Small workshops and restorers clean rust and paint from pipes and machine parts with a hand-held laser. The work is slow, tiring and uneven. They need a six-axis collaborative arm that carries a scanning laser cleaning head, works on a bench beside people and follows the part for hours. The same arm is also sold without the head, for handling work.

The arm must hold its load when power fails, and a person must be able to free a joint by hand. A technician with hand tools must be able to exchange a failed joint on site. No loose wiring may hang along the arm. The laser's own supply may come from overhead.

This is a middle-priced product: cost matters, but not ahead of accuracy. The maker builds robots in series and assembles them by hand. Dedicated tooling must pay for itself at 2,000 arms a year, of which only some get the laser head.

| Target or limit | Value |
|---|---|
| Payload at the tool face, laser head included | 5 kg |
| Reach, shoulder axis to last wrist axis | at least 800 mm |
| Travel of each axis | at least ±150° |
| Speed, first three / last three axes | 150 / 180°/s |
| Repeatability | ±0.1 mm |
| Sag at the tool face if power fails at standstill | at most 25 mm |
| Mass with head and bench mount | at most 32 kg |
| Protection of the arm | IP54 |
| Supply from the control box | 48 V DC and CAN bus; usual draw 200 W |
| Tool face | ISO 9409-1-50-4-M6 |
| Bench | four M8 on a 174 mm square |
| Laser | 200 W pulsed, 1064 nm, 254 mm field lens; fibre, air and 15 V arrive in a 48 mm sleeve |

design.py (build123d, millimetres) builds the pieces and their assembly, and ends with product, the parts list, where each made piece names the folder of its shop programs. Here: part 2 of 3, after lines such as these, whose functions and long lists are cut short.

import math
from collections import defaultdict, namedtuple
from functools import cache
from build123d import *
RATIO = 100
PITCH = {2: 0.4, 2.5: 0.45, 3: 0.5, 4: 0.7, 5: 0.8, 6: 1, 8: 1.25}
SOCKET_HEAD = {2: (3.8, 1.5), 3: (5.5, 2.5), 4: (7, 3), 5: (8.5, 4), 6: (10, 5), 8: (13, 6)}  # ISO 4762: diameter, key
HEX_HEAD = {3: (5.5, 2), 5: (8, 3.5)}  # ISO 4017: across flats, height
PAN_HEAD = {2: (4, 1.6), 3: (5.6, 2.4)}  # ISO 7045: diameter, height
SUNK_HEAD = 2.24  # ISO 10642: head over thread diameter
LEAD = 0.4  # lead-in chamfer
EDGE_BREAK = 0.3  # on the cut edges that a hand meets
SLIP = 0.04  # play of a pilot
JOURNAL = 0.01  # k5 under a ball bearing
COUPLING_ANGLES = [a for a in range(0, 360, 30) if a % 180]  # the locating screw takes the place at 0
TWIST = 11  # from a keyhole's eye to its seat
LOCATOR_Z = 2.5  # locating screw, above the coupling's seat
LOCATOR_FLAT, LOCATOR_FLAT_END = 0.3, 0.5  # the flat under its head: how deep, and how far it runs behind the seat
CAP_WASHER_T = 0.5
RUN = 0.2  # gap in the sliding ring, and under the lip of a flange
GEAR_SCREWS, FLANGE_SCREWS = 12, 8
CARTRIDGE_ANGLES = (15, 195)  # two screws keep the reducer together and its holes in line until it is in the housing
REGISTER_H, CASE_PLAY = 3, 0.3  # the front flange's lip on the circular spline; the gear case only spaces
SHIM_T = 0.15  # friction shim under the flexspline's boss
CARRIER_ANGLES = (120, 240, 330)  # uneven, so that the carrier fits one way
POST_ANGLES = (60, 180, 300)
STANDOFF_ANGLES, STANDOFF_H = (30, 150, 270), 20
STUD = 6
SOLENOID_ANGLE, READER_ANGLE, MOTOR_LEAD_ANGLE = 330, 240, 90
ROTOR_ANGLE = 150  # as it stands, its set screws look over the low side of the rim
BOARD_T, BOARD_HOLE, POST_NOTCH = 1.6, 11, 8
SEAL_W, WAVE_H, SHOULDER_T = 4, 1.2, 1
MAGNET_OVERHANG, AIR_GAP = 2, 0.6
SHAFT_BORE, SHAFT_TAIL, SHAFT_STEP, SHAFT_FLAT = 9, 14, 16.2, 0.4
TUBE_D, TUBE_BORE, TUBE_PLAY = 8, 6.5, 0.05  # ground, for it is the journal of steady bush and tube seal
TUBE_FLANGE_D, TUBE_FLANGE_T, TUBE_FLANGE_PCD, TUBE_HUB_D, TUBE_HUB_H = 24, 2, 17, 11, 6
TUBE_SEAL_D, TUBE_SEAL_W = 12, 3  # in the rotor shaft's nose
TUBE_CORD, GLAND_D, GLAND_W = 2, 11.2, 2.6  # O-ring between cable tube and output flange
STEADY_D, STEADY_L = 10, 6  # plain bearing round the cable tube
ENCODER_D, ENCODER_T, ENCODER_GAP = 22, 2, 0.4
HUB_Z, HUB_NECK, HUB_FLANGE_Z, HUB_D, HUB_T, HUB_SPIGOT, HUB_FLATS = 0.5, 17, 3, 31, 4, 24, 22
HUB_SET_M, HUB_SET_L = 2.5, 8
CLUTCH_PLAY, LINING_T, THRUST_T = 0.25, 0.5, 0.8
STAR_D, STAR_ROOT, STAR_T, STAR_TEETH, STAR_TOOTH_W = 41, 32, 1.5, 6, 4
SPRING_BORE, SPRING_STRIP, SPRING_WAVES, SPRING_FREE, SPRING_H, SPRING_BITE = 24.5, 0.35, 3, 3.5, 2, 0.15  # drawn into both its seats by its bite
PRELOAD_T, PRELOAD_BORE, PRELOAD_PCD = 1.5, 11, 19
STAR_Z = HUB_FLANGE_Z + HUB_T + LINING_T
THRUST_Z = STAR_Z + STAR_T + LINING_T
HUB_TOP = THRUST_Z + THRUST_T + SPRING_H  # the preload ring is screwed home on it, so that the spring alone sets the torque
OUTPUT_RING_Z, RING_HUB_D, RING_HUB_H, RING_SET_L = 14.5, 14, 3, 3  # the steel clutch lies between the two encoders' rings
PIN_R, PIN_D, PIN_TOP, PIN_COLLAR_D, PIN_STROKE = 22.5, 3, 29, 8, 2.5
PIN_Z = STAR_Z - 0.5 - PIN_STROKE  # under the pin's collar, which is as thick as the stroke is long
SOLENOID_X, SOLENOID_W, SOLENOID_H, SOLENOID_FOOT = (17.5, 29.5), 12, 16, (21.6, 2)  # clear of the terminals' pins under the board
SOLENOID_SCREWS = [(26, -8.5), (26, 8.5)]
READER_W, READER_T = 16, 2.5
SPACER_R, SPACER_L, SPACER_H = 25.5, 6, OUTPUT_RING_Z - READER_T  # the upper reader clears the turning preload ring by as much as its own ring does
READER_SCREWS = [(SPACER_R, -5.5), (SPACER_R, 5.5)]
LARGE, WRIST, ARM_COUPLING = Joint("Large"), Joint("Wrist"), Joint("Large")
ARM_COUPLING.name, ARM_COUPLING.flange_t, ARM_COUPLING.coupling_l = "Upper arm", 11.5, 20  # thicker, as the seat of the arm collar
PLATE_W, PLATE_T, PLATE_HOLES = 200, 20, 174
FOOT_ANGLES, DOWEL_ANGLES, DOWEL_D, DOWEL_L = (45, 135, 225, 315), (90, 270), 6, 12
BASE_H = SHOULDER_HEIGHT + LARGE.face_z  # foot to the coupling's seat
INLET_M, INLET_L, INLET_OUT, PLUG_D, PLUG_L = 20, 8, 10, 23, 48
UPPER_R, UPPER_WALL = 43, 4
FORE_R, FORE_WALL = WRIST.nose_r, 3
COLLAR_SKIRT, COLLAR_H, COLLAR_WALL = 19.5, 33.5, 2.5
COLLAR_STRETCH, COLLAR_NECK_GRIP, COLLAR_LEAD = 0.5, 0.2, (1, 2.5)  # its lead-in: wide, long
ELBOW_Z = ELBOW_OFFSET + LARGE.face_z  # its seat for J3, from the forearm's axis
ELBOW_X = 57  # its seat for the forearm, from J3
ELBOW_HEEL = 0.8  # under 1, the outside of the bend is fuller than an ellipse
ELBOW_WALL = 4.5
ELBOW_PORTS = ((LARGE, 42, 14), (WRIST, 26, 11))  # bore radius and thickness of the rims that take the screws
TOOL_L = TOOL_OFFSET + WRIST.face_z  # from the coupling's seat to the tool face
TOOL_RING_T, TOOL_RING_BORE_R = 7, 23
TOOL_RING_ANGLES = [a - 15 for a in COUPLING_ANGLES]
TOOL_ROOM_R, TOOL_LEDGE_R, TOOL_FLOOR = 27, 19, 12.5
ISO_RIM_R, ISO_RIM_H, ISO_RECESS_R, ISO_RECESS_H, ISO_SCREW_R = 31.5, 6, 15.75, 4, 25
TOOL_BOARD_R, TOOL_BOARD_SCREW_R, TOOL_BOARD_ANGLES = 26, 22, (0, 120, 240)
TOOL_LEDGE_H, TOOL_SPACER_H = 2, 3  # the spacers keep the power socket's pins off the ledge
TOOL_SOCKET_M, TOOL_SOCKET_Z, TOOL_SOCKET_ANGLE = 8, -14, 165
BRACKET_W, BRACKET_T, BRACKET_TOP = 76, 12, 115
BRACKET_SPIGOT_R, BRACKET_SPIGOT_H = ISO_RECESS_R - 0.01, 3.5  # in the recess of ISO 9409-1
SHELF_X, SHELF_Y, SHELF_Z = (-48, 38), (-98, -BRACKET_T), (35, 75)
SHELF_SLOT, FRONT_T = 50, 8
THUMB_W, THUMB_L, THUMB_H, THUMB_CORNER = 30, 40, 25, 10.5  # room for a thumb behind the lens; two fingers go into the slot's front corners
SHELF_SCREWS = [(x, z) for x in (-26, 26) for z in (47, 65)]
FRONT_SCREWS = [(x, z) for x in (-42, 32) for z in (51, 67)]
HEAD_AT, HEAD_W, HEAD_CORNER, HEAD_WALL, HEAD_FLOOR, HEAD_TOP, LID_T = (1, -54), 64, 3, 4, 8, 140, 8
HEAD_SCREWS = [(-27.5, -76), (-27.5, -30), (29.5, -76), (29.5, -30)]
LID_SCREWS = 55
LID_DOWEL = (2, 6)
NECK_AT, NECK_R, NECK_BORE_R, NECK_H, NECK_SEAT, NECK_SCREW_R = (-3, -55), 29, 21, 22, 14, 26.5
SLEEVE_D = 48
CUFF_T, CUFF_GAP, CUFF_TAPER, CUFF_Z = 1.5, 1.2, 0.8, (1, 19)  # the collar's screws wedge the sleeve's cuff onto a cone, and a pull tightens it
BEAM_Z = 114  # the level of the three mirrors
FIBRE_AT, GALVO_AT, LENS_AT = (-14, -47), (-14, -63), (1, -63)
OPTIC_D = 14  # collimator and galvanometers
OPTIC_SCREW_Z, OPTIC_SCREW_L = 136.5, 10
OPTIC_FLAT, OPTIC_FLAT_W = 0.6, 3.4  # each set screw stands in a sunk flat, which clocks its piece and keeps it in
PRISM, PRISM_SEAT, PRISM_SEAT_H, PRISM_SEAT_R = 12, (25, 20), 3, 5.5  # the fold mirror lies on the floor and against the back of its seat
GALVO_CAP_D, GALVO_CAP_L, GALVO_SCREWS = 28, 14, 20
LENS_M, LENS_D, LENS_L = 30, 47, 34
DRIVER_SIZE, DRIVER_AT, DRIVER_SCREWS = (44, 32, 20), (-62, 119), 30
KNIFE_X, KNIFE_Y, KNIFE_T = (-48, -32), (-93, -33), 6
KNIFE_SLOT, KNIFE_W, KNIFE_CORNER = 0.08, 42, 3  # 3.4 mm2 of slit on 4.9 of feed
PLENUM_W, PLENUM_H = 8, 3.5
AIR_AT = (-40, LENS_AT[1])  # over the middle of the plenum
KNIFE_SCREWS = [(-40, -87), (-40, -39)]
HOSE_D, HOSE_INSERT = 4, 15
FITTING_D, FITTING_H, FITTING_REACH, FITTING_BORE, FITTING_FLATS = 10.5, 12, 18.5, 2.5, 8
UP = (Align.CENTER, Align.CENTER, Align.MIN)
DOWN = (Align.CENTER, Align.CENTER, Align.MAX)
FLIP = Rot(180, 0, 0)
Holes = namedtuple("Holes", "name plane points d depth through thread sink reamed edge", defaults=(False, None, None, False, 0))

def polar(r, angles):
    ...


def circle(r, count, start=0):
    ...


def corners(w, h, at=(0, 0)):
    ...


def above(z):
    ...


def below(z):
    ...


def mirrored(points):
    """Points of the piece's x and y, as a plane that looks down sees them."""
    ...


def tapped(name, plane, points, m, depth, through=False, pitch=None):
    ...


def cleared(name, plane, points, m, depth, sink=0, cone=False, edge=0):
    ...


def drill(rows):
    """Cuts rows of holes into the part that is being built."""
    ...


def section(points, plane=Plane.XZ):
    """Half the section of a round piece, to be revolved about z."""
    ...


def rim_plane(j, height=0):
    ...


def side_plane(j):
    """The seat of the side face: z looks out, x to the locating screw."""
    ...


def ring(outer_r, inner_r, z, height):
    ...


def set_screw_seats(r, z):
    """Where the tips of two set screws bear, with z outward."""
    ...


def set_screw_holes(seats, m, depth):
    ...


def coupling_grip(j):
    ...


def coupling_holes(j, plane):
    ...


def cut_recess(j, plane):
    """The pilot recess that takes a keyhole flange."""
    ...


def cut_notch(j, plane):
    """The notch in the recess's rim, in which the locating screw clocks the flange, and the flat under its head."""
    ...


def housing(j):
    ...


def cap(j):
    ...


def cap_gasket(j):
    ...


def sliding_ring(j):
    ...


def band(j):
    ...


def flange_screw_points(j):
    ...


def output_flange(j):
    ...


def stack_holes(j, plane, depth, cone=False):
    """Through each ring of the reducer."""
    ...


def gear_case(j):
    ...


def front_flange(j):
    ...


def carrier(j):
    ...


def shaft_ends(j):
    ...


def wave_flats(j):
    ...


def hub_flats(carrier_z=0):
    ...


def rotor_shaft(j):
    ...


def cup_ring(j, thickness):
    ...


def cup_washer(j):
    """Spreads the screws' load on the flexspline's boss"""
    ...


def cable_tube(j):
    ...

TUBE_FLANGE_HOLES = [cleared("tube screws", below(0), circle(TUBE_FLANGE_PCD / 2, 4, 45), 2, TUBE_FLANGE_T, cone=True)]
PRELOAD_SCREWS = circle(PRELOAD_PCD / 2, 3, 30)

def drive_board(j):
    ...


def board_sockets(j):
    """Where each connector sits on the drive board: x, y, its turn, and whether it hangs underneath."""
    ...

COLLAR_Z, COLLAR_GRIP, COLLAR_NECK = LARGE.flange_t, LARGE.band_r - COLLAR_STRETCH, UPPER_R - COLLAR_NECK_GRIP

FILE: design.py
COLLAR_PROFILE = [(COLLAR_GRIP + COLLAR_LEAD[0], COLLAR_Z), (LARGE.body_r, COLLAR_Z), (LARGE.body_r - 0.3, COLLAR_SKIRT, 1.5), (UPPER_R + COLLAR_WALL, COLLAR_H - 2),
                  (UPPER_R + COLLAR_WALL - 0.3, COLLAR_H), (COLLAR_NECK, COLLAR_H, LEAD), (COLLAR_NECK, COLLAR_H - 3), (COLLAR_GRIP - 0.2, COLLAR_SKIRT - 1.6),
                  (COLLAR_GRIP, ARM_COUPLING.flange_t), (COLLAR_GRIP, COLLAR_Z + COLLAR_LEAD[1])]


def make_arm_collar():
    """Slides down the tube and over the coupling's screws once they are tight."""
    with BuildPart() as part:
        revolve(section(COLLAR_PROFILE))
    return part.part


# The elbow's origin is where J3 (z) crosses the forearm's axis (x); one locating screw lies on the outside of the bend, the other underneath.
ELBOW_SEATS = (Plane((0, 0, ELBOW_Z), (-1, 0, 0), (0, 0, 1)), Plane((ELBOW_X, 0, 0), (0, -1, 0), (1, 0, 0)))


@cache
def elbow_body(wall=0):
    """A reducing bend: sections that fan through a quarter turn about its throat."""
    top, end, wide, slim = ELBOW_Z + LARGE.recess, ELBOW_X + WRIST.recess, LARGE.nose_r, FORE_R
    with BuildPart() as body:
        for angle in range(0, 91, 15):
            s, c = math.sin(math.radians(angle)), math.cos(math.radians(angle))
            throat = Vector(end - (end - wide) * c, 0, top - (top - slim) * s)
            heel = Vector(end - (end + wide) * c**ELBOW_HEEL, 0, top - (top + slim) * s**ELBOW_HEEL)
            across = (throat - heel).normalized()
            with BuildSketch(Plane((throat + heel) / 2, across, across.cross(Vector(0, 1, 0)))):
                Circle((throat - heel).length / 2 - wall)
        loft()
    return body.part


def elbow_prints():
    """The bores through both rims, by which the core is held."""
    with BuildPart() as prints:
        for plane, (_, bore, rim) in zip(ELBOW_SEATS, ELBOW_PORTS):
            with Locations(plane.offset(-rim - 1)):
                Cylinder(bore, rim + 30, align=UP)
    return prints.part


@cache
def elbow_room():
    """The sand core's room, which leaves a rim at each end"""
    with BuildPart() as room:
        add(elbow_body(ELBOW_WALL))
        for plane, (_, _, rim) in zip(ELBOW_SEATS, ELBOW_PORTS):
            split(bisect_by=plane.offset(-rim), keep=Keep.BOTTOM)
        add(elbow_prints())
    return room.part


ELBOW_ROWS = [coupling_holes(j, plane) for plane, (j, _, _) in zip(ELBOW_SEATS, ELBOW_PORTS)]


def make_elbow():
    with BuildPart() as part:
        add(elbow_body())
        add(elbow_room(), mode=Mode.SUBTRACT)
        for plane, (j, _, _) in zip(ELBOW_SEATS, ELBOW_PORTS):
            cut_recess(j, plane)
            cut_notch(j, plane)
        drill(ELBOW_ROWS)
    return part.part


# ================================================================ tool end: z = 0 is the coupling's seat, and the tool face looks to -z
TOOL_RING_PROFILE = [(TOOL_RING_BORE_R, -TOOL_RING_T - 1.5), (TOOL_ROOM_R - SLIP / 2, -TOOL_RING_T - 1.5, LEAD), (TOOL_ROOM_R - SLIP / 2, -TOOL_RING_T), (WRIST.nose_r, -TOOL_RING_T, 0.3),
                     (WRIST.nose_r, WRIST.recess, EDGE_BREAK), (WRIST.pilot_r, WRIST.recess, LEAD), (WRIST.pilot_r, 0), (TOOL_RING_BORE_R, 0, LEAD)]
TOOL_RING_SCREWS = polar(WRIST.coupling_r, TOOL_RING_ANGLES)
TOOL_RING_ROWS = [tapped("coupling screws", above(0), polar(WRIST.coupling_r, COUPLING_ANGLES), WRIST.coupling_m, TOOL_RING_T, True),
                  cleared("ring screws", above(0), TOOL_RING_SCREWS, 2.5, TOOL_RING_T, cone=True)]


def make_tool_ring():
    with BuildPart() as part:
        revolve(section(TOOL_RING_PROFILE))
        cut_notch(WRIST, above(0))
        drill(TOOL_RING_ROWS)
    return part.part


TOOL_FLOOR_Z = TOOL_FLOOR - TOOL_L
TOOL_LEDGE_Z = TOOL_FLOOR_Z + TOOL_LEDGE_H
TOOL_BOARD_Z = TOOL_LEDGE_Z + TOOL_SPACER_H
TOOL_FLANGE_PROFILE = [(0, ISO_RECESS_H - TOOL_L), (ISO_RECESS_R, ISO_RECESS_H - TOOL_L), (ISO_RECESS_R, -TOOL_L, LEAD), (ISO_RIM_R, -TOOL_L, 0.6), (ISO_RIM_R, ISO_RIM_H - TOOL_L),
                       (WRIST.nose_r, ISO_RIM_H - TOOL_L, 1), (WRIST.nose_r, -TOOL_RING_T, 0.3), (TOOL_ROOM_R, -TOOL_RING_T, LEAD), (TOOL_ROOM_R, TOOL_LEDGE_Z),
                       (TOOL_LEDGE_R, TOOL_LEDGE_Z), (TOOL_LEDGE_R, TOOL_FLOOR_Z), (0, TOOL_FLOOR_Z)]
TOOL_SOCKET_SEAT = Plane(Rot(0, 0, TOOL_SOCKET_ANGLE) * Pos(WRIST.nose_r - 1, 0, TOOL_SOCKET_Z) * Plane.YZ.location)
TOOL_BOARD_SCREWS = polar(TOOL_BOARD_SCREW_R, TOOL_BOARD_ANGLES)
TOOL_FLANGE_ROWS = [tapped("tool screws", below(-TOOL_L), circle(ISO_SCREW_R, 4, 45), 6, 9.5),
                    Holes("tool dowel", below(-TOOL_L), [(ISO_SCREW_R, 0)], DOWEL_D, 6, reamed=True),
                    tapped("ring screws", above(-TOOL_RING_T), TOOL_RING_SCREWS, 2.5, 7),
                    tapped("board screws", above(TOOL_LEDGE_Z), TOOL_BOARD_SCREWS, 2, 4.2),
                    tapped("tool socket", TOOL_SOCKET_SEAT.offset(1), [(0, 0)], TOOL_SOCKET_M, 11, True, 0.5)._replace(sink=(11, 1))]


def make_tool_flange():
    with BuildPart() as part:
        revolve(section(TOOL_FLANGE_PROFILE))
        drill(TOOL_FLANGE_ROWS)
    return part.part


TOOL_SOCKETS = {"Tool power plug": (0, -14.5, 180), "Bus plug": (0, 3.5, 0), "Tool lead plug": (-13, 0, 270)}
POWER_PITCH, POWER_PINS_BEHIND, POWER_PIN_HOLE = 3.96, 6, 1.7  # JST VH


def make_tool_board():
    x, y, _ = TOOL_SOCKETS["Tool power plug"]
    with BuildPart() as part:
        with BuildSketch():
            Circle(TOOL_BOARD_R)
            with Locations(*TOOL_BOARD_SCREWS):
                Circle(1.1, mode=Mode.SUBTRACT)
            with Locations(*[(x + side * POWER_PITCH / 2, y - POWER_PINS_BEHIND) for side in (-1, 1)]):
                Circle(POWER_PIN_HOLE / 2, mode=Mode.SUBTRACT)
        extrude(amount=BOARD_T)
    return part.part


# ================================================================ bracket and laser head
def front(y):
    return Plane((0, y, 0), (1, 0, 0), (0, -1, 0))


def back(y):
    return Plane((0, y, 0), (1, 0, 0), (0, 1, 0))


def block(x, y, z, mode=Mode.ADD):
    """A box between pairs of coordinates, in the part that is being built."""
    with Locations((x[0], y[0], z[0])):
        Box(x[1] - x[0], y[1] - y[0], z[1] - z[0], align=Align.MIN, mode=mode)


def cut_pocket(at, w, h, corner, mouth_z, floor_z):
    with BuildSketch(above(mouth_z)) as outline:
        with Locations(at):
            RectangleRounded(w, h, corner)
    extrude(outline.sketch, floor_z - mouth_z, mode=Mode.SUBTRACT)


BRACKET_SINK = 4
BRACKET_ROWS = [cleared("tool screws", front(-BRACKET_T), circle(ISO_SCREW_R, 4, 45), 6, BRACKET_T, cone=True),
                cleared("shelf screws", back(0), mirrored(SHELF_SCREWS), 4, BRACKET_T, BRACKET_SINK),
                Holes("tool dowel", back(0), mirrored([(0, ISO_SCREW_R)]), DOWEL_D + 0.1, 7)]


def make_bracket_plate():
    with BuildPart() as part:
        with BuildSketch(front(0)):
            Circle(BRACKET_W / 2)
            Rectangle(BRACKET_W, BRACKET_TOP, align=(Align.CENTER, Align.MIN))
        extrude(amount=BRACKET_T)
        with BuildSketch(back(0)):
            Circle(BRACKET_SPIGOT_R)
        extrude(amount=BRACKET_SPIGOT_H)
        drill(BRACKET_ROWS)
    return part.part


SHELF_H = SHELF_Z[1] - SHELF_Z[0]
HEAD_SCREW_SINK = 7
THUMB_AT = (LENS_AT[0], LENS_AT[1] + THUMB_L / 2)
SHELF_ROWS = [tapped("shelf screws", back(SHELF_Y[1]), mirrored(SHELF_SCREWS), 4, 9.5),
              tapped("front screws", front(SHELF_Y[0]), FRONT_SCREWS, 3, 8.5),
              cleared("head screws", below(SHELF_Z[0]), mirrored(HEAD_SCREWS), 3, SHELF_H, HEAD_SCREW_SINK),
              tapped("air knife screws", below(SHELF_Z[0]), mirrored(KNIFE_SCREWS), 3, 7),
              Holes("air way", above(SHELF_Z[1]), [AIR_AT], 4.2, SHELF_H, True),
              tapped("air fitting", above(SHELF_Z[1]), [AIR_AT], 5, 6)]


def make_head_shelf():
    """Carries the head and shrouds its lens."""
    with BuildPart() as part:
        block(SHELF_X, SHELF_Y, SHELF_Z)
        with BuildSketch(above(SHELF_Z[0])):
            SlotCenterPoint((LENS_AT[0], SHELF_Y[0]), LENS_AT, SHELF_SLOT)
        extrude(amount=SHELF_H, mode=Mode.SUBTRACT)
        cut_pocket(THUMB_AT, THUMB_W, THUMB_L, THUMB_CORNER, SHELF_Z[0], SHELF_Z[0] + THUMB_H)
        drill(SHELF_ROWS)
    return part.part


FRONT_SINK = 3.5
FRONT_ROWS = [cleared("front screws", front(SHELF_Y[0] - FRONT_T), FRONT_SCREWS, 3, FRONT_T, FRONT_SINK)]


def make_shelf_front():
    with BuildPart() as part:
        block(SHELF_X, (SHELF_Y[0] - FRONT_T, SHELF_Y[0]), SHELF_Z)
        drill(FRONT_ROWS)
    return part.part


KNIFE_Z = SHELF_Z[0] - KNIFE_T
KNIFE_ROWS = [cleared("air knife screws", above(SHELF_Z[0]), KNIFE_SCREWS, 3, KNIFE_T)]
SLIT_L = KNIFE_X[1] - KNIFE_X[0]
KNIFE_MOUTH = (AIR_AT[0] + (SLIT_L - PLENUM_W) / 2, AIR_AT[1])


def make_air_knife():
    """With the shelf's underside it forms a plenum, and the slit that blows across the lens."""
    with BuildPart() as part:
        block(KNIFE_X, KNIFE_Y, (KNIFE_Z, SHELF_Z[0]))
        cut_pocket(AIR_AT, PLENUM_W, KNIFE_W, KNIFE_CORNER, SHELF_Z[0], SHELF_Z[0] - PLENUM_H)
        cut_pocket(KNIFE_MOUTH, SLIT_L, KNIFE_W, KNIFE_CORNER, SHELF_Z[0], SHELF_Z[0] - KNIFE_SLOT)
        drill(KNIFE_ROWS)
    return part.part


LID_Z, HEAD_FRONT, HEAD_LEFT = HEAD_TOP - LID_T, HEAD_AT[1] - HEAD_W / 2, HEAD_AT[0] - HEAD_W / 2
HEAD_ROOM, HEAD_ROOM_R = HEAD_W - 2 * HEAD_WALL, 10.5
DRIVER_SEAT = Plane((HEAD_LEFT, *DRIVER_AT), (0, 1, 0), (-1, 0, 0))
DRIVER_POINTS = [(-DRIVER_SCREWS / 2, 0), (DRIVER_SCREWS / 2, 0)]
GALVO_SEAT = Plane((LENS_AT[0], HEAD_FRONT, BEAM_Z), (1, 0, 0), (0, -1, 0))
GALVO_POINTS = [(-GALVO_SCREWS / 2, 0), (GALVO_SCREWS / 2, 0)]
LID_POINTS = corners(LID_SCREWS, LID_SCREWS, HEAD_AT)
LID_DOWELS = [(HEAD_AT[0] + side * (HEAD_W - HEAD_WALL) / 2, HEAD_AT[1]) for side in (-1, 1)]
PRISM_Z, PRISM_SEAT_AT = BEAM_Z - PRISM / 2, (FIBRE_AT[0], FIBRE_AT[1] + (PRISM - PRISM_SEAT[1]) / 2)
LEDGE_Z, WELL_Z = PRISM_Z + PRISM_SEAT_H, SHELF_Z[1] + HEAD_FLOOR
WELL_L = FIBRE_AT[1] - PRISM / 2 - HEAD_FRONT - HEAD_WALL  # the chamber is deep only in front of the fold mirror, and over the lens
WELL_AT, LENS_WAY_R = (HEAD_AT[0], HEAD_FRONT + HEAD_WALL + WELL_L / 2), LENS_M / 2 + 0.5
HEAD_ROWS = [tapped("head screws", below(SHELF_Z[1]), mirrored(HEAD_SCREWS), 3, 8),
             tapped("field lens", below(SHELF_Z[1]), mirrored([LENS_AT]), LENS_M, HEAD_FLOOR, True, 1),
             tapped("lid screws", above(LID_Z), LID_POINTS, 3, 8.5),
             Holes("lid dowels", above(LID_Z), LID_DOWELS, LID_DOWEL[0], LID_DOWEL[1] / 2, reamed=True),
             Holes("galvanometer", GALVO_SEAT, [(0, 0)], OPTIC_D, HEAD_WALL, True, reamed=True),
             tapped("galvanometer screws", GALVO_SEAT, GALVO_POINTS, 3, HEAD_WALL, True),
             tapped("driver screws", DRIVER_SEAT, DRIVER_POINTS, 3, HEAD_WALL + 2.5, True)]


def make_scanner_body():
    with BuildPart() as part:
        with BuildSketch(above(SHELF_Z[1])):
            with Locations(HEAD_AT):
                RectangleRounded(HEAD_W, HEAD_W, HEAD_CORNER)
        extrude(amount=LID_Z - SHELF_Z[1])
        cut_pocket(HEAD_AT, HEAD_ROOM, HEAD_ROOM, HEAD_ROOM_R, LID_Z, LEDGE_Z)
        cut_pocket(WELL_AT, HEAD_ROOM, WELL_L, HEAD_ROOM_R, LEDGE_Z, WELL_Z)
        with Locations((*LENS_AT, WELL_Z)):
            Cylinder(LENS_WAY_R, LEDGE_Z - WELL_Z, align=UP, mode=Mode.SUBTRACT)
        cut_pocket(PRISM_SEAT_AT, *PRISM_SEAT, PRISM_SEAT_R, LEDGE_Z, PRISM_Z)
        drill(HEAD_ROWS)
    return part.part


NECK_POINTS = [(NECK_AT[0] + x, NECK_AT[1] + y) for x, y in circle(NECK_SCREW_R, 3)]
LID_SINK = 3.5
OPTIC_SCREW_SEAT, OPTIC_SCREWS = Plane((HEAD_LEFT, 0, OPTIC_SCREW_Z), (0, 1, 0), (-1, 0, 0)), [(FIBRE_AT[1], 0), (GALVO_AT[1], 0)]
LID_ROWS = [cleared("lid screws", above(HEAD_TOP), LID_POINTS, 3, LID_T, LID_SINK),
            Holes("collimator and galvanometer", above(HEAD_TOP), [FIBRE_AT, GALVO_AT], OPTIC_D, LID_T, True, reamed=True),
            cleared("collar screws", below(LID_Z), mirrored(NECK_POINTS), 3, LID_T, LID_SINK),
            Holes("lid dowels", below(LID_Z), mirrored(LID_DOWELS), LID_DOWEL[0] + 0.02, LID_DOWEL[1] / 2 + 0.5, reamed=True),
            tapped("set screws", OPTIC_SCREW_SEAT, OPTIC_SCREWS, 3, OPTIC_SCREW_L + 1, True)]


def make_scanner_lid():
    with BuildPart() as part:
        with BuildSketch(above(LID_Z)):
            with Locations(HEAD_AT):
                RectangleRounded(HEAD_W, HEAD_W, HEAD_CORNER)
        extrude(amount=LID_T)
        drill(LID_ROWS)
    return part.part


def cuff_cone(inset):
    """The collar's bore, or a face that lies so far inside it: its wide end and its narrow one."""
    return [(SLEEVE_D / 2 - inset, CUFF_Z[0]), (SLEEVE_D / 2 - CUFF_TAPER - inset, CUFF_Z[1])]


NECK_PROFILE = [(SLEEVE_D / 2, 0), (NECK_R, 0, LEAD), (NECK_R, NECK_SEAT), (NECK_R - 3, NECK_H), (SLEEVE_D / 2 - CUFF_TAPER, NECK_H, LEAD), *cuff_cone(0)[::-1]]
FERRULE_PROFILE = [(NECK_BORE_R, 0), (SLEEVE_D / 2 - CUFF_GAP, 0), *cuff_cone(CUFF_GAP), (SLEEVE_D / 2 - CUFF_TAPER - CUFF_GAP, NECK_H, 0.3), (NECK_BORE_R, NECK_H, 0.3)]
NECK_ROWS = [tapped("collar screws", below(0), circle(NECK_SCREW_R, 3), 3, 8.5)]


def make_sleeve_collar():
    with BuildPart() as part:
        revolve(section(NECK_PROFILE))
        drill(NECK_ROWS)
    return part.part


def make_sleeve_ferrule():
    with BuildPart() as part:
        revolve(section(FERRULE_PROFILE))
    return part.part


# ================================================================ the pieces that come in two sizes
def make_large_housing():
    return housing(LARGE)


def make_wrist_housing():
    return housing(WRIST)


def make_large_cap():
    return cap(LARGE)


def make_wrist_cap():
    return cap(WRIST)


def make_large_cap_gasket():
    return cap_gasket(LARGE)


def make_wrist_cap_gasket():
    return cap_gasket(WRIST)


def make_large_sliding_ring():
    return sliding_ring(LARGE)


def make_wrist_sliding_ring():
    return sliding_ring(WRIST)


def make_large_band():
    return band(LARGE)


def make_wrist_band():
    return band(WRIST)


def make_large_output_flange():
    return output_flange(LARGE)


def make_wrist_output_flange():
    return output_flange(WRIST)


def make_large_gear_case():
    return gear_case(LARGE)


def make_wrist_gear_case():
    return gear_case(WRIST)


def make_large_front_flange():
    return front_flange(LARGE)


def make_wrist_front_flange():
    return front_flange(WRIST)


def make_large_carrier():
    return carrier(LARGE)


def make_wrist_carrier():
    return carrier(WRIST)


def make_large_rotor_shaft():
    return rotor_shaft(LARGE)


def make_wrist_rotor_shaft():
    return rotor_shaft(WRIST)


def make_large_cup_washer():
    return cup_washer(LARGE)


def make_wrist_cup_washer():
    return cup_washer(WRIST)


def make_large_cable_tube():
    return cable_tube(LARGE)


def make_wrist_cable_tube():
    return cable_tube(WRIST)


def make_large_drive_board():
    return drive_board(LARGE)


def make_wrist_drive_board():
    return drive_board(WRIST)


# ================================================================ bought pieces
@cache
def screw(standard, m, length):
    """Its origin is the middle of the face that bears, or the top of a countersunk head or set screw."""
    shank = [(0, -length), (m / 2, -length, 0.12 * m)]
    with BuildPart() as part:
        if standard == "ISO4762":
            d, key = SOCKET_HEAD[m]
            top = m
            revolve(section([*shank, (m / 2, 0), (d / 2, 0), (d / 2, top, 0.08 * m), (0, top)]))
        elif standard == "ISO7045":
            (d, top), key = PAN_HEAD[m], 0
            revolve(section([*shank, (m / 2, 0), (d / 2, 0), (d / 2, 0.45 * top), (0.3 * d, top), (0, top)]))
            with BuildSketch(above(top)):
                Rectangle(m, m / 4)
                Rectangle(m / 4, m)
            extrude(amount=-0.6 * top, mode=Mode.SUBTRACT)
        elif standard == "ISO10642":
            top, key = 0, 2 * m / 3
            revolve(section([*shank, (m / 2, (1 - SUNK_HEAD) * m / 2), (SUNK_HEAD * m / 2, 0), (0, 0)]))
        else:
            top, key = 0, m / 2 if standard == "ISO4026" else 0
            revolve(section([*shank, (m / 2, 0), (0, 0)]))
        if standard == "ISO4017":
            with BuildSketch():
                RegularPolygon(HEX_HEAD[m][0] / 2, 6, major_radius=False)
            extrude(amount=HEX_HEAD[m][1])
        if key:
            with BuildSketch(above(top)):
                RegularPolygon(key / 2, 6, major_radius=False)
            extrude(amount=-(0.55 if top else 0.4) * m, mode=Mode.SUBTRACT)
    return part.part


def dowel_pin(d, length):
    with BuildPart() as part:
        Cylinder(d / 2, length, align=UP)
        chamfer(part.edges().filter_by(GeomType.CIRCLE), d / 10)
    return part.part


def washer(bore, d, thickness):
    return ring(d / 2, bore / 2, 0, thickness)


def o_ring(bore, cord):
    with BuildPart() as part:
        Torus((bore + cord) / 2, cord / 2)
    return part.part


def hex_post(height):
    flats, undercut = HEX_HEAD[3][0], 1.5 * PITCH[3]
    with BuildPart() as part:
        Cylinder(0.59 * flats, height, align=UP)
        chamfer(part.edges().filter_by(GeomType.CIRCLE), 0.08 * flats)
        with BuildSketch():
            RegularPolygon(flats / 2, 6, major_radius=False, rotation=30)
        extrude(amount=height, mode=Mode.INTERSECT)
        with Locations((0, 0, height)):
            Cylinder(1.5, STUD, align=DOWN, mode=Mode.SUBTRACT)
        Cylinder(1.5 - 0.65 * PITCH[3], undercut, align=DOWN)
        with Locations((0, 0, -undercut)):
            Cylinder(1.5, STUD - undercut, align=DOWN)
        chamfer(part.edges().group_by(Axis.Z)[0], 0.6 * PITCH[3])
    return part.part


def cross_outer_holes(j):
    return [cleared("gear screws", below(j.cross_z), circle(j.gear_r, GEAR_SCREWS), j.gear_m, j.cross_w, j.gear_sink),
            tapped("cartridge screws", above(j.cup_z), polar(j.gear_r, CARTRIDGE_ANGLES), j.cartridge_m, j.cartridge_l - j.web_z + j.cup_z + 1.5)]


def cross_outer_ring(j):
    with BuildPart() as part:
        revolve(section([(j.race_r + 0.1, j.cross_z), (j.bore_r, j.cross_z, LEAD), (j.bore_r, j.cup_z, LEAD), (j.race_r + 0.1, j.cup_z), *cross_raceway(j, 0.1)[::-1]]))
        drill(cross_outer_holes(j))
    return part.part


def cross_raceway(j, play):
    """The V in which the crossed rollers run; they are drawn as one with the inner ring"""
    middle, half = j.cross_z + j.cross_w / 2, j.cross_w / 6
    return [(j.race_r + play, middle - half), (j.race_r + play + half, middle), (j.race_r + play, middle + half)]


def cross_inner_holes(j):
    return [tapped("flange screws", below(j.cross_z), flange_screw_points(j), j.flange_m, j.cross_w, True),
            tapped("flexspline screws", above(j.cup_z), circle(j.cup_screw_r, j.cup_screws), j.cup_m, j.cross_w - j.spigot_h - 0.5, True)]


def cross_inner_ring(j):
    bore, floor, pilot = TUBE_D / 2 + 0.2, j.cross_z + j.spigot_h + 0.5, j.boss_bore_r - JOURNAL
    with BuildPart() as part:
        revolve(section([(j.spigot_r, j.cross_z, LEAD), (j.race_r + 0.06, j.cross_z), *cross_raceway(j, 0.06), (j.race_r + 0.06, j.cup_z), (pilot, j.cup_z), (pilot, j.cup_z + 3, LEAD),
                         (bore, j.cup_z + 3), (bore, floor), (j.spigot_r, floor)]))
        drill(cross_inner_holes(j))
    return part.part


def circular_spline(j):
    """The fine teeth of both splines are drawn as smooth faces"""
    pilot = [(j.spline_r, j.front_z - REGISTER_H, 0.6), (j.register_r, j.front_z - REGISTER_H)] if j.register_r < j.spline_r else []
    with BuildPart() as part:
        revolve(section([(j.teeth_r + 0.05, j.spline_z), (j.spline_r, j.spline_z, 0.6), *pilot, (j.register_r, j.front_z, 0.6), (j.teeth_r + 0.05, j.front_z)]))
        drill(stack_holes(j, above(j.front_z), j.spline_w))
    return part.part


def flexspline(j):
    r, t, low = j.teeth_r - 0.15, j.cup_wall, j.cup_z
    with BuildPart() as part:
        revolve(section([(j.boss_bore_r, low), (j.boss_r, low), (j.boss_r, low + t), (r - t / 2, low + t, 3.5 * t), (r - t / 2, j.spline_z - t), (r, j.spline_z), (r, j.front_z - 0.5),
                         (r - 1.5 * t, j.front_z - 0.5), (r - 1.5 * t, low + 2 * t, 3 * t), (j.boss_r, low + 2 * t), (j.boss_r, low + j.boss_t), (j.boss_bore_r, low + j.boss_t)]))
        drill([cleared("flexspline screws", below(low), circle(j.cup_screw_r, j.cup_screws), j.cup_m, j.boss_t)])
    return part.part


def friction_shim(j):
    return cup_ring(j, SHIM_T)


def wave_generator_holes(j):
    return set_screw_holes(wave_flats(j), j.set_m, j.wave_hub_r - j.wave_r + SHAFT_FLAT)


def wave_generator(j):
    """The oval plug in its thin ball bearing, with its hub inside the cup; drawn round"""
    outer, race, ball, top = j.teeth_r - 0.2 - 1.5 * j.cup_wall, 0.82 * j.teeth_r, 0.07 * j.teeth_r, j.front_z - 0.5
    middle = j.spline_z + j.spline_w / 2
    with BuildPart() as part:
        revolve(section([(j.wave_r, j.wave_z), (j.wave_hub_r, j.wave_z), (j.wave_hub_r, j.spline_z), (outer, j.spline_z, LEAD), (outer, top), (race + 0.8 * ball, top),
                         (race + 0.8 * ball, middle), (race - 0.8 * ball, middle), (race - 0.8 * ball, top), (j.wave_r, top)]))
        with Locations((0, 0, middle + ball / 4)):
            with PolarLocations(race, 23):
                Sphere(ball)
        drill(wave_generator_holes(j))
    return part.part


def circlip(j):
    r, across = j.clip_groove_r, j.clip_lug
    with BuildPart() as part:
        with BuildSketch(above(j.wave_z - j.clip_t)):
            with Locations((0, 0.2 * j.clip_b)):
                Circle(r + 0.8 * j.clip_b)
            with Locations((-across, -0.6 * r), (across, -0.6 * r)):
                Rectangle(j.clip_lug, r + j.clip_lug, align=(Align.CENTER, Align.MAX))
            Circle(r + j.clip_lug, mode=Mode.INTERSECT)
            Circle(r, mode=Mode.SUBTRACT)
            Rectangle(j.clip_lug, r + 2 * j.clip_lug, align=(Align.CENTER, Align.MAX), mode=Mode.SUBTRACT)
            with Locations(*[(x, -math.sqrt((r + j.clip_lug / 2) ** 2 - across**2)) for x in (-across, across)]):
                Circle(j.clip_lug / 4, mode=Mode.SUBTRACT)
        extrude(amount=j.clip_t)
    return part.part


def ball_race(j, play):
    """The inner ring's outside; the balls are drawn as one with it"""
    r, middle, half = j.journal_r + 0.32 * (j.ball_r - j.journal_r) + play, j.ball_w / 2, j.ball_w / 4
    return [(r, middle - half), (r + half, middle), (r, middle + half)]


def ball_inner_ring(j):
    race = ball_race(j, 0)
    with BuildPart() as part:
        revolve(section([(j.journal_r, 0, 0.3), (race[0][0], 0), *race, (race[0][0], j.ball_w), (j.journal_r, j.ball_w, 0.3)]))
    return part.part


def ball_outer_ring(j):
    race, land = ball_race(j, 0.04), j.ball_r - 1.5
    with BuildPart() as part:
        revolve(section([(race[0][0], 0.3), (land, 0.3), (land, 0), (j.ball_r, 0, 0.3), (j.ball_r, j.ball_w, 0.3), (land, j.ball_w), (land, j.ball_w - 0.3), (race[0][0], j.ball_w - 0.3), *race[::-1]]))
    return part.part


def wave_washer(j):
    """Holds the rotor against the wave generator's thrust; its waves are drawn as a plain ring of their working height"""
    return ring(j.ball_r - 0.2, j.ball_r - 2, j.rear_z + j.ball_w, WAVE_H)


def shaft_seal(r, outer_r, w):
    """The air side lies on z = 0."""
    h = outer_r - r
    case = [(0.93, 0), (1, 0.1), (1, 0.9), (0.93, 1), (0.76, 1), (0.72, 0.95), (0.72, 0.28)]
    lip = [(0.3, 0.28), (0.25, 0.42), (0.3, 0.56), (0.3, 0.76), (0.36, 0.8), (0.36, 0.88), (0.3, 0.95), (0.23, 0.95), (0, 0.72), (0.205, 0.28), (0.22, 0)]
    with BuildPart() as part:
        with BuildSketch(Plane.XZ):
            with BuildLine():
                Polyline(*[(r + a * h, b * w) for a, b in case], *[(r + a * w, b * w) for a, b in lip], close=True)
            make_face()
            with Locations((r + 0.34 * w, 0.66 * w)):
                Circle(0.07 * w)  # the garter spring
        revolve(axis=Axis.Z)
    return part.part


def stator(j):
    with BuildPart() as part:
        with BuildSketch(above(j.stack_z)):
            Circle(j.stator_r)
            Circle(j.air_r, mode=Mode.SUBTRACT)
            with PolarLocations(j.air_r, 18):
                Rectangle(2.4, 1.2, mode=Mode.SUBTRACT)  # slot mouths
        extrude(amount=j.stack)
    return part.part


def windings(j):
    outer, inner = j.stator_r - j.winding_rim, j.air_r + 1.3
    with BuildPart() as part:
        for root, crown in ((j.stack_z, j.stack_z - j.winding), (j.stack_z + j.stack, j.stack_z + j.stack + j.winding)):
            revolve(section([(inner, root), (outer, root), (outer, crown, 0.3 * j.winding), (inner, crown, 0.3 * j.winding)]))
    return part.part


def rotor(j):
    outer = j.air_r - AIR_GAP
    with BuildPart() as part:
        with BuildSketch(above(j.rotor_z)):
            Circle(outer)
            Circle(j.rotor_r, mode=Mode.SUBTRACT)
            with PolarLocations(outer, 20):
                Rectangle(outer - j.rotor_r, 0.5, mode=Mode.SUBTRACT)  # between the magnets
        extrude(amount=j.stack + 2 * MAGNET_OVERHANG)
    return part.part


def make_tube_seal():
    """A lip without a spring; the grease side lies on z = 0."""
    r, outer, w = TUBE_D / 2, TUBE_SEAL_D / 2, TUBE_SEAL_W
    with BuildPart() as part:
        revolve(section([(outer - 0.6, 0), (outer, 0), (outer, w, 0.2), (r + 0.4, w), (r - 0.3, 0.7), (r + 0.2, 0.3), (r + 0.6, 0.5), (r + 0.9, w - 0.9), (outer - 0.6, w - 0.9)]))
    return part.part


def make_steady_bush():
    return washer(TUBE_D, STEADY_D, STEADY_L)


def spring_height(j, stack):
    return stack - (j.springs - 1) * SPRING_STRIP

def brake_spring(j):
    """One of the wave washers that are nested between thrust washer and preload ring."""
    height = spring_height(j, SPRING_H)
    swing, angles = (height - SPRING_STRIP) / 2 + SPRING_BITE, range(0, 360, 10)

    def edge(d, side):
        points = [Vector(*p, (height + side * SPRING_STRIP) / 2 + swing * math.cos(math.radians(SPRING_WAVES * a))) for a, p in zip(angles, polar(d / 2, angles))]
        return Wire([Edge.make_spline(points, periodic=True, parameters=list(range(len(points) + 1)))])

    wires = [edge(SPRING_BORE, -1), edge(SPRING_BORE, 1), edge(HUB_D, 1), edge(HUB_D, -1)]
    with BuildPart() as part:
        add(Solid(Shell([Face.make_surface_from_curves(a, b) for a, b in zip(wires, wires[1:] + wires[:1])])).fix())
    return part.part


def make_brake_solenoid():
    """It guides the pin over and under the star. The live coil holds the pin down; its own spring lifts the pin's collar between the teeth."""
    (inner, outer), (foot_w, foot_t) = SOLENOID_X, SOLENOID_FOOT
    with BuildPart() as part:
        block(SOLENOID_X, (-SOLENOID_W / 2, SOLENOID_W / 2), (0, SOLENOID_H))
        block((PIN_R, outer), (-foot_w / 2, foot_w / 2), (0, foot_t))
        block((inner, PIN_R + PIN_COLLAR_D / 2 + 0.5), (-SOLENOID_W, SOLENOID_W), (PIN_Z, PIN_Z + 2 * PIN_STROKE), Mode.SUBTRACT)
        drill([Holes("pin", above(SOLENOID_H), [(PIN_R, 0)], PIN_D + 0.06, SOLENOID_H, True), cleared("screws", above(foot_t), SOLENOID_SCREWS, 2, foot_t)])
    return part.part


def make_brake_pin():
    """Its stem stands through the board: with the cap off, a finger on it frees the joint without power."""
    with BuildPart() as part:
        with Locations((PIN_R, 0, RUN)):
            Cylinder(PIN_D / 2, PIN_TOP - RUN, align=UP)
        chamfer(part.edges().filter_by(GeomType.CIRCLE), LEAD)
        with Locations((PIN_R, 0, PIN_Z)):
            Cylinder(PIN_COLLAR_D / 2, PIN_STROKE, align=UP)
    return part.part


def make_motor_encoder_ring():
    return washer(HUB_NECK, ENCODER_D, ENCODER_T)


RING_SEATS = set_screw_seats((TUBE_D - TUBE_PLAY) / 2, ENCODER_T + RING_HUB_H / 2)
RING_HOLES = set_screw_holes([seat.offset(-0.5) for seat in RING_SEATS], 2, (RING_HUB_D - TUBE_D + TUBE_PLAY) / 2 + 0.5)


def make_output_encoder_ring():
    top = ENCODER_T + RING_HUB_H
    with BuildPart() as part:
        revolve(section([(TUBE_D / 2, 0), (ENCODER_D / 2, 0), (ENCODER_D / 2, ENCODER_T), (RING_HUB_D / 2, ENCODER_T), (RING_HUB_D / 2, top), (TUBE_D / 2, top)]))
        drill(RING_HOLES)
    return part.part


def make_encoder_reader():
    with BuildPart() as part:
        block((ENCODER_D / 2 - 1, SPACER_R + SPACER_L / 2), (-READER_W / 2, READER_W / 2), (0, READER_T))
        Cylinder(ENCODER_D / 2 + ENCODER_GAP, READER_T, align=UP, mode=Mode.SUBTRACT)
        drill([cleared("screws", above(READER_T), READER_SCREWS, 2, READER_T)])
    return part.part


def power_terminal(j):
    """The wires enter from -y."""
    poles, (_, across, high) = [(k * j.terminal_pitch / 2, 0) for k in (-1, 1)], j.terminal
    with BuildPart() as part:
        Box(*j.terminal, align=UP)
        drill([Holes("screws", above(high), poles, 0.8 * j.terminal_pitch, 1.5), Holes("wires", front(-across / 2), [(x, j.terminal_entry) for x, _ in poles], 2.6, 2)])
    return part.part


def motor_terminal(j):
    """The wires enter square to the board, and the screws look to +y, out over the housing's rim."""
    poles, (_, across, high) = [(k * j.terminal_pitch, 0) for k in (-1, 0, 1)], j.motor_terminal
    with BuildPart() as part:
        Box(*j.motor_terminal, align=UP)
        drill([Holes("wires", above(high), poles, 2.6, 2), Holes("screws", back(across / 2), [(x, -j.terminal_entry) for x, _ in poles], 0.8 * j.terminal_pitch, 1.5)])
    return part.part


def plug(size):
    """A keyed board socket and its plug, drawn as one"""
    with BuildPart() as part:
        Box(size[0], size[1], 0.75 * size[2], align=UP)
        Box(size[0] - 1, size[1] - 0.6, size[2], align=UP)
    return part.part


def make_tool_board_spacer():
    return ring(2.5, 1.1, 0, TOOL_SPACER_H)


def make_cap_washer():
    return ring(3, 1.55, 0, CAP_WASHER_T)


def make_base_socket():
    with BuildPart() as part:
        revolve(section([(0, -INLET_L), (INLET_M / 2, -INLET_L, LEAD), (INLET_M / 2, 0), (12, 0), (12, 2.5), (INLET_M / 2, 2.5), (INLET_M / 2, INLET_OUT), (0, INLET_OUT)]))
    return part.part


def make_base_plug():
    r = PLUG_D / 2
    with BuildPart() as part:
        revolve(section([(0, INLET_OUT), (INLET_M / 2, INLET_OUT), (INLET_M / 2, 3.5), (r + 1, 3.5, LEAD), (r + 1, 18, 1), (r - 2, 18), (r - 2, 21), (r, 21, 1), (r, 36), (r - 3, 40), (r - 3, PLUG_L, 1), (0, PLUG_L)]))
    return part.part


def make_tool_socket():
    r = TOOL_SOCKET_M / 2
    with BuildPart() as part:
        revolve(section([(0, -6), (r, -6, LEAD), (r, 0), (r + 1, 0), (r + 1, 2), (r, 2), (r, 8), (0, 8)]))
    return part.part


def make_tool_socket_cap():
    with BuildPart() as part:
        with BuildSketch(above(2.5)):
            Circle(5.5)
            with PolarLocations(5.7, 18):
                Circle(0.5, mode=Mode.SUBTRACT)
        extrude(amount=8)
        Cylinder(TOOL_SOCKET_M / 2, 8, align=UP, mode=Mode.SUBTRACT)
    return part.part


def make_field_lens():
    with BuildPart() as part:
        revolve(section([(0, 2 - LENS_L), (LENS_D / 2 - 3, 2 - LENS_L), (LENS_D / 2 - 3, -LENS_L), (LENS_D / 2, -LENS_L, 1), (LENS_D / 2, 0), (LENS_M / 2, 0), (LENS_M / 2, 6, LEAD), (0, 6)]))
    return part.part


def cut_optic_flat():
    face, z = OPTIC_FLAT - OPTIC_D / 2, OPTIC_SCREW_Z - HEAD_TOP
    block((face - 1, face), (-OPTIC_D / 2, OPTIC_D / 2), (z - OPTIC_FLAT_W / 2, z + OPTIC_FLAT_W / 2), Mode.SUBTRACT)


def make_collimator():
    r = (OPTIC_D - SLIP) / 2
    with BuildPart() as part:
        revolve(section([(0, -LID_T - 8), (r, -LID_T - 8, LEAD), (r, 0), (r + 0.3, 0), (r + 0.3, NECK_SEAT - 4), (4, NECK_SEAT), (0, NECK_SEAT)]))
        cut_optic_flat()
    return part.part


def galvanometer(reach, cap_d, cap_l, mirror_turn):
    """Motor, shaft and mirror, from the face that it seats on; the mirror's middle lies at -reach."""
    r = (OPTIC_D - SLIP) / 2
    with BuildPart() as part:
        revolve(section([(0, 4 - reach), (1.5, 4 - reach), (1.5, 8 - reach), (r, 8 - reach, LEAD), (r, 0), (cap_d / 2, 0), (cap_d / 2, cap_l, 1), (0, cap_l)]))
        with Locations((0, 0, -reach)):
            Box(11, 1.2, 10, rotation=(0, 0, mirror_turn))
    return part.part


def make_upright_galvanometer():
    with BuildPart() as part:
        add(galvanometer(HEAD_TOP - BEAM_Z, OPTIC_D + 0.6, NECK_SEAT - 2, -45))
        cut_optic_flat()
    return part.part


def make_level_galvanometer():
    with BuildPart() as part:
        add(galvanometer(LENS_AT[1] - HEAD_FRONT, GALVO_CAP_D, GALVO_CAP_L, -45))
        drill([cleared("screws", above(GALVO_CAP_L), GALVO_POINTS, 3, GALVO_CAP_L, GALVO_CAP_L - 7.5)])
    return part.part


def make_fold_mirror():
    half = PRISM / 2
    with BuildPart() as part:
        with BuildSketch(Plane.YZ.offset(FIBRE_AT[0])):
            with Locations((FIBRE_AT[1], BEAM_Z)):
                Polygon((-half, -half), (half, -half), (half, half), align=None)
        extrude(amount=half, both=True)
    return part.part


def make_sleeve_cuff():
    """The end of the sleeve, as thick as it is before it is squeezed."""
    squeeze = (CUFF_T - CUFF_GAP) / 2
    outer, inner = cuff_cone(-squeeze), cuff_cone(CUFF_GAP + squeeze)
    with BuildPart() as part:
        revolve(section([*outer, (outer[1][0], NECK_H), (inner[1][0], NECK_H), *inner[::-1]]))
    return part.part


def make_scanner_driver():
    with BuildPart() as part:
        Box(*DRIVER_SIZE, align=UP)
        chamfer(part.edges().group_by(Axis.Z)[-1], 1.5)
        drill([cleared("screws", above(DRIVER_SIZE[2]), DRIVER_POINTS, 3, DRIVER_SIZE[2], DRIVER_SIZE[2] - 8)])
    return part.part


def make_air_fitting():
    """The hose enters from +y; stud, swivelling body and release collar are drawn as one"""
    r, bend = FITTING_D / 2, Pos(0, 0, FITTING_H) * Rot(-90, 0, 0)
    with BuildPart() as part:
        with BuildSketch():
            RegularPolygon(FITTING_FLATS / 2, 6, major_radius=False)
        extrude(amount=4)
        revolve(section([(0, -4), (2.5, -4, LEAD), (2.5, 4), (r, 4, LEAD), (r, FITTING_H + r, LEAD), (0, FITTING_H + r)]))
        with Locations(bend):
            Cylinder(r - 0.5, FITTING_REACH - 2.2, align=UP)
            Cylinder(HOSE_D, FITTING_REACH, align=UP)
            Cylinder(FITTING_BORE / 2, FITTING_REACH, align=UP, mode=Mode.SUBTRACT)
        with Locations(bend * Pos(0, 0, FITTING_REACH)):
            Cylinder(HOSE_D / 2 + 0.1, HOSE_INSERT, align=DOWN, mode=Mode.SUBTRACT)
        Cylinder(FITTING_BORE / 2 + 0.1, 2 * FITTING_H + FITTING_BORE + 0.5, mode=Mode.SUBTRACT)
    return part.part


# ================================================================ where each copy goes, what holds it, and when it is fitted
ALUMINIUM, ORANGE, BLACK, PALE = "aluminium 6061-T6", "#f47a1c paint", "#1c1d1f anodised", "#c9c2b0 anodised aluminium"
X, Y, Z = Vector(1, 0, 0), Vector(0, 1, 0), Vector(0, 0, 1)
places, bodies, screw_sizes = defaultdict(list), defaultdict(list, base=[]), {}
joins, joints, couples, drives, stops, cables = [], [], [], [], [], []


def put(name, body, *locations):
    """Places copies of a piece on a body, and gives their names."""
    names = [f"{name}-{len(places[name]) + k + 1}" for k in range(len(locations))]
    places[name].extend(locations)
    bodies[body].extend(names)
    return names


def point(frame, *p):
    return [round(v, 3) for v in (frame * Pos(*p)).position]


def way(frame, direction):
    return [round(v, 6) for v in (frame * Pos(direction)).position - frame.position]


def step(copies, frame=None, direction=Z, travel=130):
    return {"put": copies, "from": way(frame, direction), "travel": travel} if frame else {"put": copies}


def group(name, *steps):
    return {"group": name, "steps": list(steps)}


def fasten(name, size, body, frame, plane, points, travel=None):
    """Screws of one size whose heads bear on a plane, as a step of the order."""
    screw_sizes[name], seat = size, frame * plane.location
    return step(put(name, body, *[seat * Pos(*p) for p in points]), seat, Z, travel or size[2] + 25)


def join(first, second, how):
    joins.append([first[0], second[0], how])


def set_screws(name, m, length, body, frame, seats, travel):
    return [fasten(name, ("ISO4026", m, length), body, frame, seat.offset(length), [(0, 0)], travel) for seat in seats]


def coupling_screws(j, body, seat):
    """They get thread lock, and stand a turn loose until the flange is twisted on under their washers. With the sliding ring pushed back, an open
    torque spanner then tightens them from the side, M5 to 5.5 and M3 to 1.2 N m."""
    points = polar(j.coupling_r, COUPLING_ANGLES)
    return [step(put(f"Coupling washer M{j.coupling_m}", body, *[seat * Pos(*p, j.flange_t) for p in points]), seat, Z, 25),
            fasten(f"{j.name} coupling screw", ("ISO4017", j.coupling_m, j.coupling_l), body, seat, above(coupling_grip(j)), points)]


def couple(j, name, body, seat, brings_flange=True):
    """Enters the screws' heads into the keyholes, twists, and fits the locating screw."""
    sign = 1 if brings_flange else -1
    twist = {"at": point(seat, 0, 0, 0), "axis": way(seat, Z), "angle": sign * TWIST}
    return [{**step([f"@{name}"], seat, Z * sign, 30), "turn": twist},
            fasten("Locating screw, thread lock", ("ISO4762", 3, 6), body, seat, Plane.YZ.offset(j.nose_r - LOCATOR_FLAT), [(0, LOCATOR_Z)])]


def module(j, axis, case, case_body, out, out_body):
    """One joint, built aside. case and out are the frames of its housing and of its output."""
    n, spin, top, rotor_at = j.name, f"{axis} rotor", case * Pos(0, 0, j.carrier_z), case * Rot(0, 0, ROTOR_ANGLE)
    solenoid_at, reader_at, board_at = top * Rot(0, 0, SOLENOID_ANGLE), top * Rot(0, 0, READER_ANGLE), case * Pos(0, 0, j.board_z)

    def fixed(name, *locations):
        return put(name, case_body, *(locations or [case]))

    def spinning(name, z=0):
        return put(name, spin, rotor_at * Pos(0, 0, z))

    def output(name, z=0):
        return put(name, out_body, out * Pos(0, 0, z))

    shell, stack, coils, flange, rear = (fixed(f"{n} {k}") for k in ("housing", "stator", "windings", "front flange", "carrier"))
    seal = fixed(f"{n} shaft seal", case * Pos(0, 0, j.front_z + SEAL_W) * FLIP)  # its lip looks toward the grease
    shaft, magnets, wave, clip = (spinning(f"{n} {k}") for k in ("rotor shaft", "rotor", "wave generator", "circlip"))
    inner = [spinning(f"{n} rotor bearing inner ring", z) for z in (j.ball_z, j.rear_z)]
    outer = [fixed(f"{n} rotor bearing outer ring", case * Pos(0, 0, z)) for z in (j.ball_z, j.rear_z)]
    (nose, tail), ring_z = shaft_ends(j), j.carrier_z + OUTPUT_RING_Z
    hub, motor_ring = spinning("Brake hub", j.carrier_z), spinning("Motor encoder ring", j.carrier_z + HUB_Z)
    steady, tube_seal = spinning("Steady bush", tail - STEADY_L), spinning("Tube seal", nose)
    clutch = [spinning(name, j.carrier_z + z) for name, z in (("Brake lining", STAR_Z - LINING_T), ("Brake star", STAR_Z), ("Brake lining", STAR_Z + STAR_T), ("Thrust washer", THRUST_Z),
                                                              *[(f"{n} brake spring", THRUST_Z + THRUST_T + k * SPRING_STRIP) for k in range(j.springs)], ("Preload ring", HUB_TOP))]
    outer_ring, rubber = fixed(f"{n} output bearing outer ring"), fixed(f"{n} band", case * Pos(0, 0, j.nose_z - j.band_w))
    cup, tube, tube_flange = output(f"{n} flexspline", SHIM_T), output(f"{n} cable tube", j.tube_z), output("Tube flange", j.tube_z)
    bushes = output("Wire bush", j.tube_z), put("Wire bush", out_body, out * Pos(0, 0, j.tube_z + j.tube_l) * FLIP)
    grommet = fixed("Wire bush", top * Rot(0, 0, MOTOR_LEAD_ANGLE) * Pos(j.lead_r, 0) * FLIP)
    solenoid, pin, board = fixed("Brake solenoid", solenoid_at), put("Brake pin", f"{axis} brake pin", solenoid_at), fixed(f"{n} drive board", board_at)
    sockets = {under: [] for under in (False, True)}
    for name, spots in board_sockets(j).items():
        for x, y, turn, under in spots:
            sockets[under] += fixed(name, board_at * Pos(x, y) * Rot(0, 0, turn) * (FLIP if under else Pos(0, 0, BOARD_T)))
            join(sockets[under][-1:], board, "solder")  # of a plug only the socket is soldered; the plug comes on its lead
    for pair in ((stack, shell), (magnets, shaft), (motor_ring, hub), (tube, tube_flange), (bushes[0], tube), (bushes[1], tube), (grommet, rear)):
        join(*pair, "glue")
    for pair in ((inner[0], shaft), (inner[1], shaft), (outer[0], flange), (seal, flange), (steady, shaft), (tube_seal, shaft), (rubber, outer_ring)):
        join(*pair, "press")

    line = {"at": point(case, 0, 0, j.stack_z), "axis": way(case, Z)}
    joints.append({"name": spin, "type": "hinge", "on": case_body, "moves": spin, **line})
    joints.append({"name": f"{axis} brake", "type": "slide", "on": case_body, "moves": f"{axis} brake pin", "at": point(solenoid_at, PIN_R, 0, STAR_Z), "axis": way(case, Z),
                   "range": [0, PIN_STROKE], "holds_by": solenoid + pin})  # the live coil holds the pin down, and the spring holds it up
    stops.extend({"joint": f"{axis} brake", "at": end, "between": pin + solenoid} for end in (0, PIN_STROKE))
    couples.append({"follows": spin, "drive": axis, "ratio": RATIO if LINKS.index(case_body) > LINKS.index(out_body) else -RATIO, "between": wave + cup, "unit": True})
    drives.append({"joint": axis, "by": stack + magnets, "rated": j.rated, "peak": j.peak, "speed": j.speed, "brake": True})

    return [
        group(f"{axis} front flange", step(flange), step(seal, case, -Z, 20)),
        group(spin, step(shaft), step(magnets, case), step(steady, case), step(tube_seal, case, -Z, 20), step(inner[1] + outer[1], case), step(inner[0] + outer[0], case, -Z),
              step([f"@{axis} front flange"], case, -Z), step(wave, case, -Z), step(clip, case, -Z),
              *set_screws(f"{n} set screw, thread lock", j.set_m, j.set_l, spin, rotor_at, wave_flats(j), 50)),
        # The reducer is built in the open: the splines are meshed while the cup is round, and the wave generator is turned in last.
        group(f"{axis} reducer", step(outer_ring + output(f"{n} output bearing inner ring")), step(output(f"{n} friction shim", j.cup_z), out),
              step(cup, out), step(output(f"{n} cup washer", j.washer_z), out),
              fasten(f"{n} flexspline screw, thread lock", ("ISO4762", j.cup_m, j.cup_screw_l), out_body, out, above(j.washer_z + j.cup_washer_t), circle(j.cup_screw_r, j.cup_screws), 60),
              step(fixed(f"{n} gear case"), case), step(fixed(f"{n} circular spline"), case), step([f"@{spin}"], case),
              fasten(f"{n} cartridge screw", ("ISO10642", j.cartridge_m, j.cartridge_l), case_body, case, above(j.web_z), polar(j.gear_r, CARTRIDGE_ANGLES))),
        # The clutch is built and tried for its torque aside, and slides onto the shaft.
        group(f"{axis} clutch", step(hub), step(motor_ring, case, -Z, 20), *[step(piece, case, Z, 20) for piece in clutch],
              fasten("Preload screw, thread lock", ("ISO10642", 2, 6), spin, rotor_at, above(j.carrier_z + HUB_TOP + PRELOAD_T), PRELOAD_SCREWS)),
        group(f"{axis} cable tube", step(tube_flange), step(tube, out, Z, 20), step(bushes[0], out, -Z, 10), step(bushes[1], out, Z, 10),
              step(output("Tube O-ring", j.tube_z + TUBE_HUB_H + GLAND_W / 2), out, Z, 150)),
        group(f"{axis} board", step(board), step(sockets[False], case, Z, 15), step(sockets[True], case, -Z, 15)),
        group(axis, step(shell), step(stack + coils, case), step([f"@{axis} reducer"], case, -Z),
              fasten(f"{n} gear screw", ("ISO4762", j.gear_m, j.gear_l), case_body, case, below(j.cross_z + j.gear_sink), circle(j.gear_r, GEAR_SCREWS)),
              step(fixed(f"{n} wave washer"), case), step(rear, case),
              fasten("Carrier screw", ("ISO4762", 3, 10), case_body, case, above(j.sleeve_z + 4), polar(j.post_r, CARRIER_ANGLES)),
              step(grommet, case), step(fixed("Encoder reader", reader_at), case), step([f"@{axis} clutch"], case),
              *set_screws("Hub set screw, thread lock", HUB_SET_M, HUB_SET_L, spin, rotor_at, hub_flats(j.carrier_z), 70),
              {"put": solenoid + pin, "path": [way(solenoid_at, X * 3.5), way(case, Z * 60)]},
              fasten("Solenoid screw", ("ISO7045", 2, 6), case_body, solenoid_at, above(SOLENOID_FOOT[1]), SOLENOID_SCREWS),
              step(rubber, case, -Z, 20),  # it waits on the housing until the coupling is tight
              step(fixed(f"{n} sliding ring"), case, -Z), step(output(f"{n} output flange"), out, -Z),
              fasten(f"{n} flange screw, thread lock", ("ISO4762", j.flange_m, j.flange_l), out_body, out, below(j.face_z + j.flange_m + 0.5), flange_screw_points(j)),
              step([f"@{axis} cable tube"], out, -Z, 150),
              fasten("Tube screw, thread lock", ("ISO10642", 2, 6), out_body, out, below(j.tube_z), TUBE_FLANGE_HOLES[0].points),
              step(output("Output encoder ring", ring_z), case),  # set on a feeler gauge over the preload ring
              *set_screws("Ring set screw, thread lock", 2, RING_SET_L, out_body, out * Pos(0, 0, ring_z), RING_SEATS, 20),
              step(fixed("Reader spacer", reader_at * Pos(0, 0, READER_T)), case), step(fixed("Encoder reader", reader_at * Pos(0, 0, READER_T + SPACER_H)), case),
              fasten("Reader screw", ("ISO7045", 2, 20), case_body, reader_at, above(SPACER_H + 2 * READER_T), READER_SCREWS),
              step(fixed(f"{n} cap post", *[top * Pos(*p) for p in polar(j.post_r, POST_ANGLES)]), case),
              step(fixed("Board standoff", *[top * Pos(*p) for p in polar(j.standoff_r, STANDOFF_ANGLES)]), case),
              step([f"@{axis} board"], case),
              fasten("Board screw", ("ISO7045", 3, 6), case_body, board_at, above(BOARD_T), polar(j.standoff_r, STANDOFF_ANGLES)),
              *coupling_screws(ARM_COUPLING if case_body == "upper arm" else j, case_body, case * side_plane(j).location)),
    ]


def close_cap(j, body, case):
    seat, posts = j.carrier_z + j.post_h + j.cap_wall, polar(j.post_r, POST_ANGLES)
    return [step(put(f"{j.name} cap gasket", body, case * rim_plane(j).location), case, Z, 60), step(put(f"{j.name} cap", body, case), case, Z, 60),
            step(put("Cap washer", body, *[case * Pos(*p, seat) for p in posts]), case, Z, 30),
            fasten("Cap screw", ("ISO4762", 3, 6), body, case, above(seat + CAP_WASHER_T), posts)]


# The chain of frames. A seat's z looks from a side face into the flange that lies on it.
FOOT = Pos(0, 0, PLATE_T)
BASE_SEAT = FOOT * Pos(0, 0, BASE_H) * Rot(0, 0, 180)
CASE, OUT = {}, {}


def side_seat(j, axis):
    return CASE[axis] * side_plane(j).location


def flange_seat(j, axis):
    return OUT[axis] * Pos(0, 0, j.face_z)
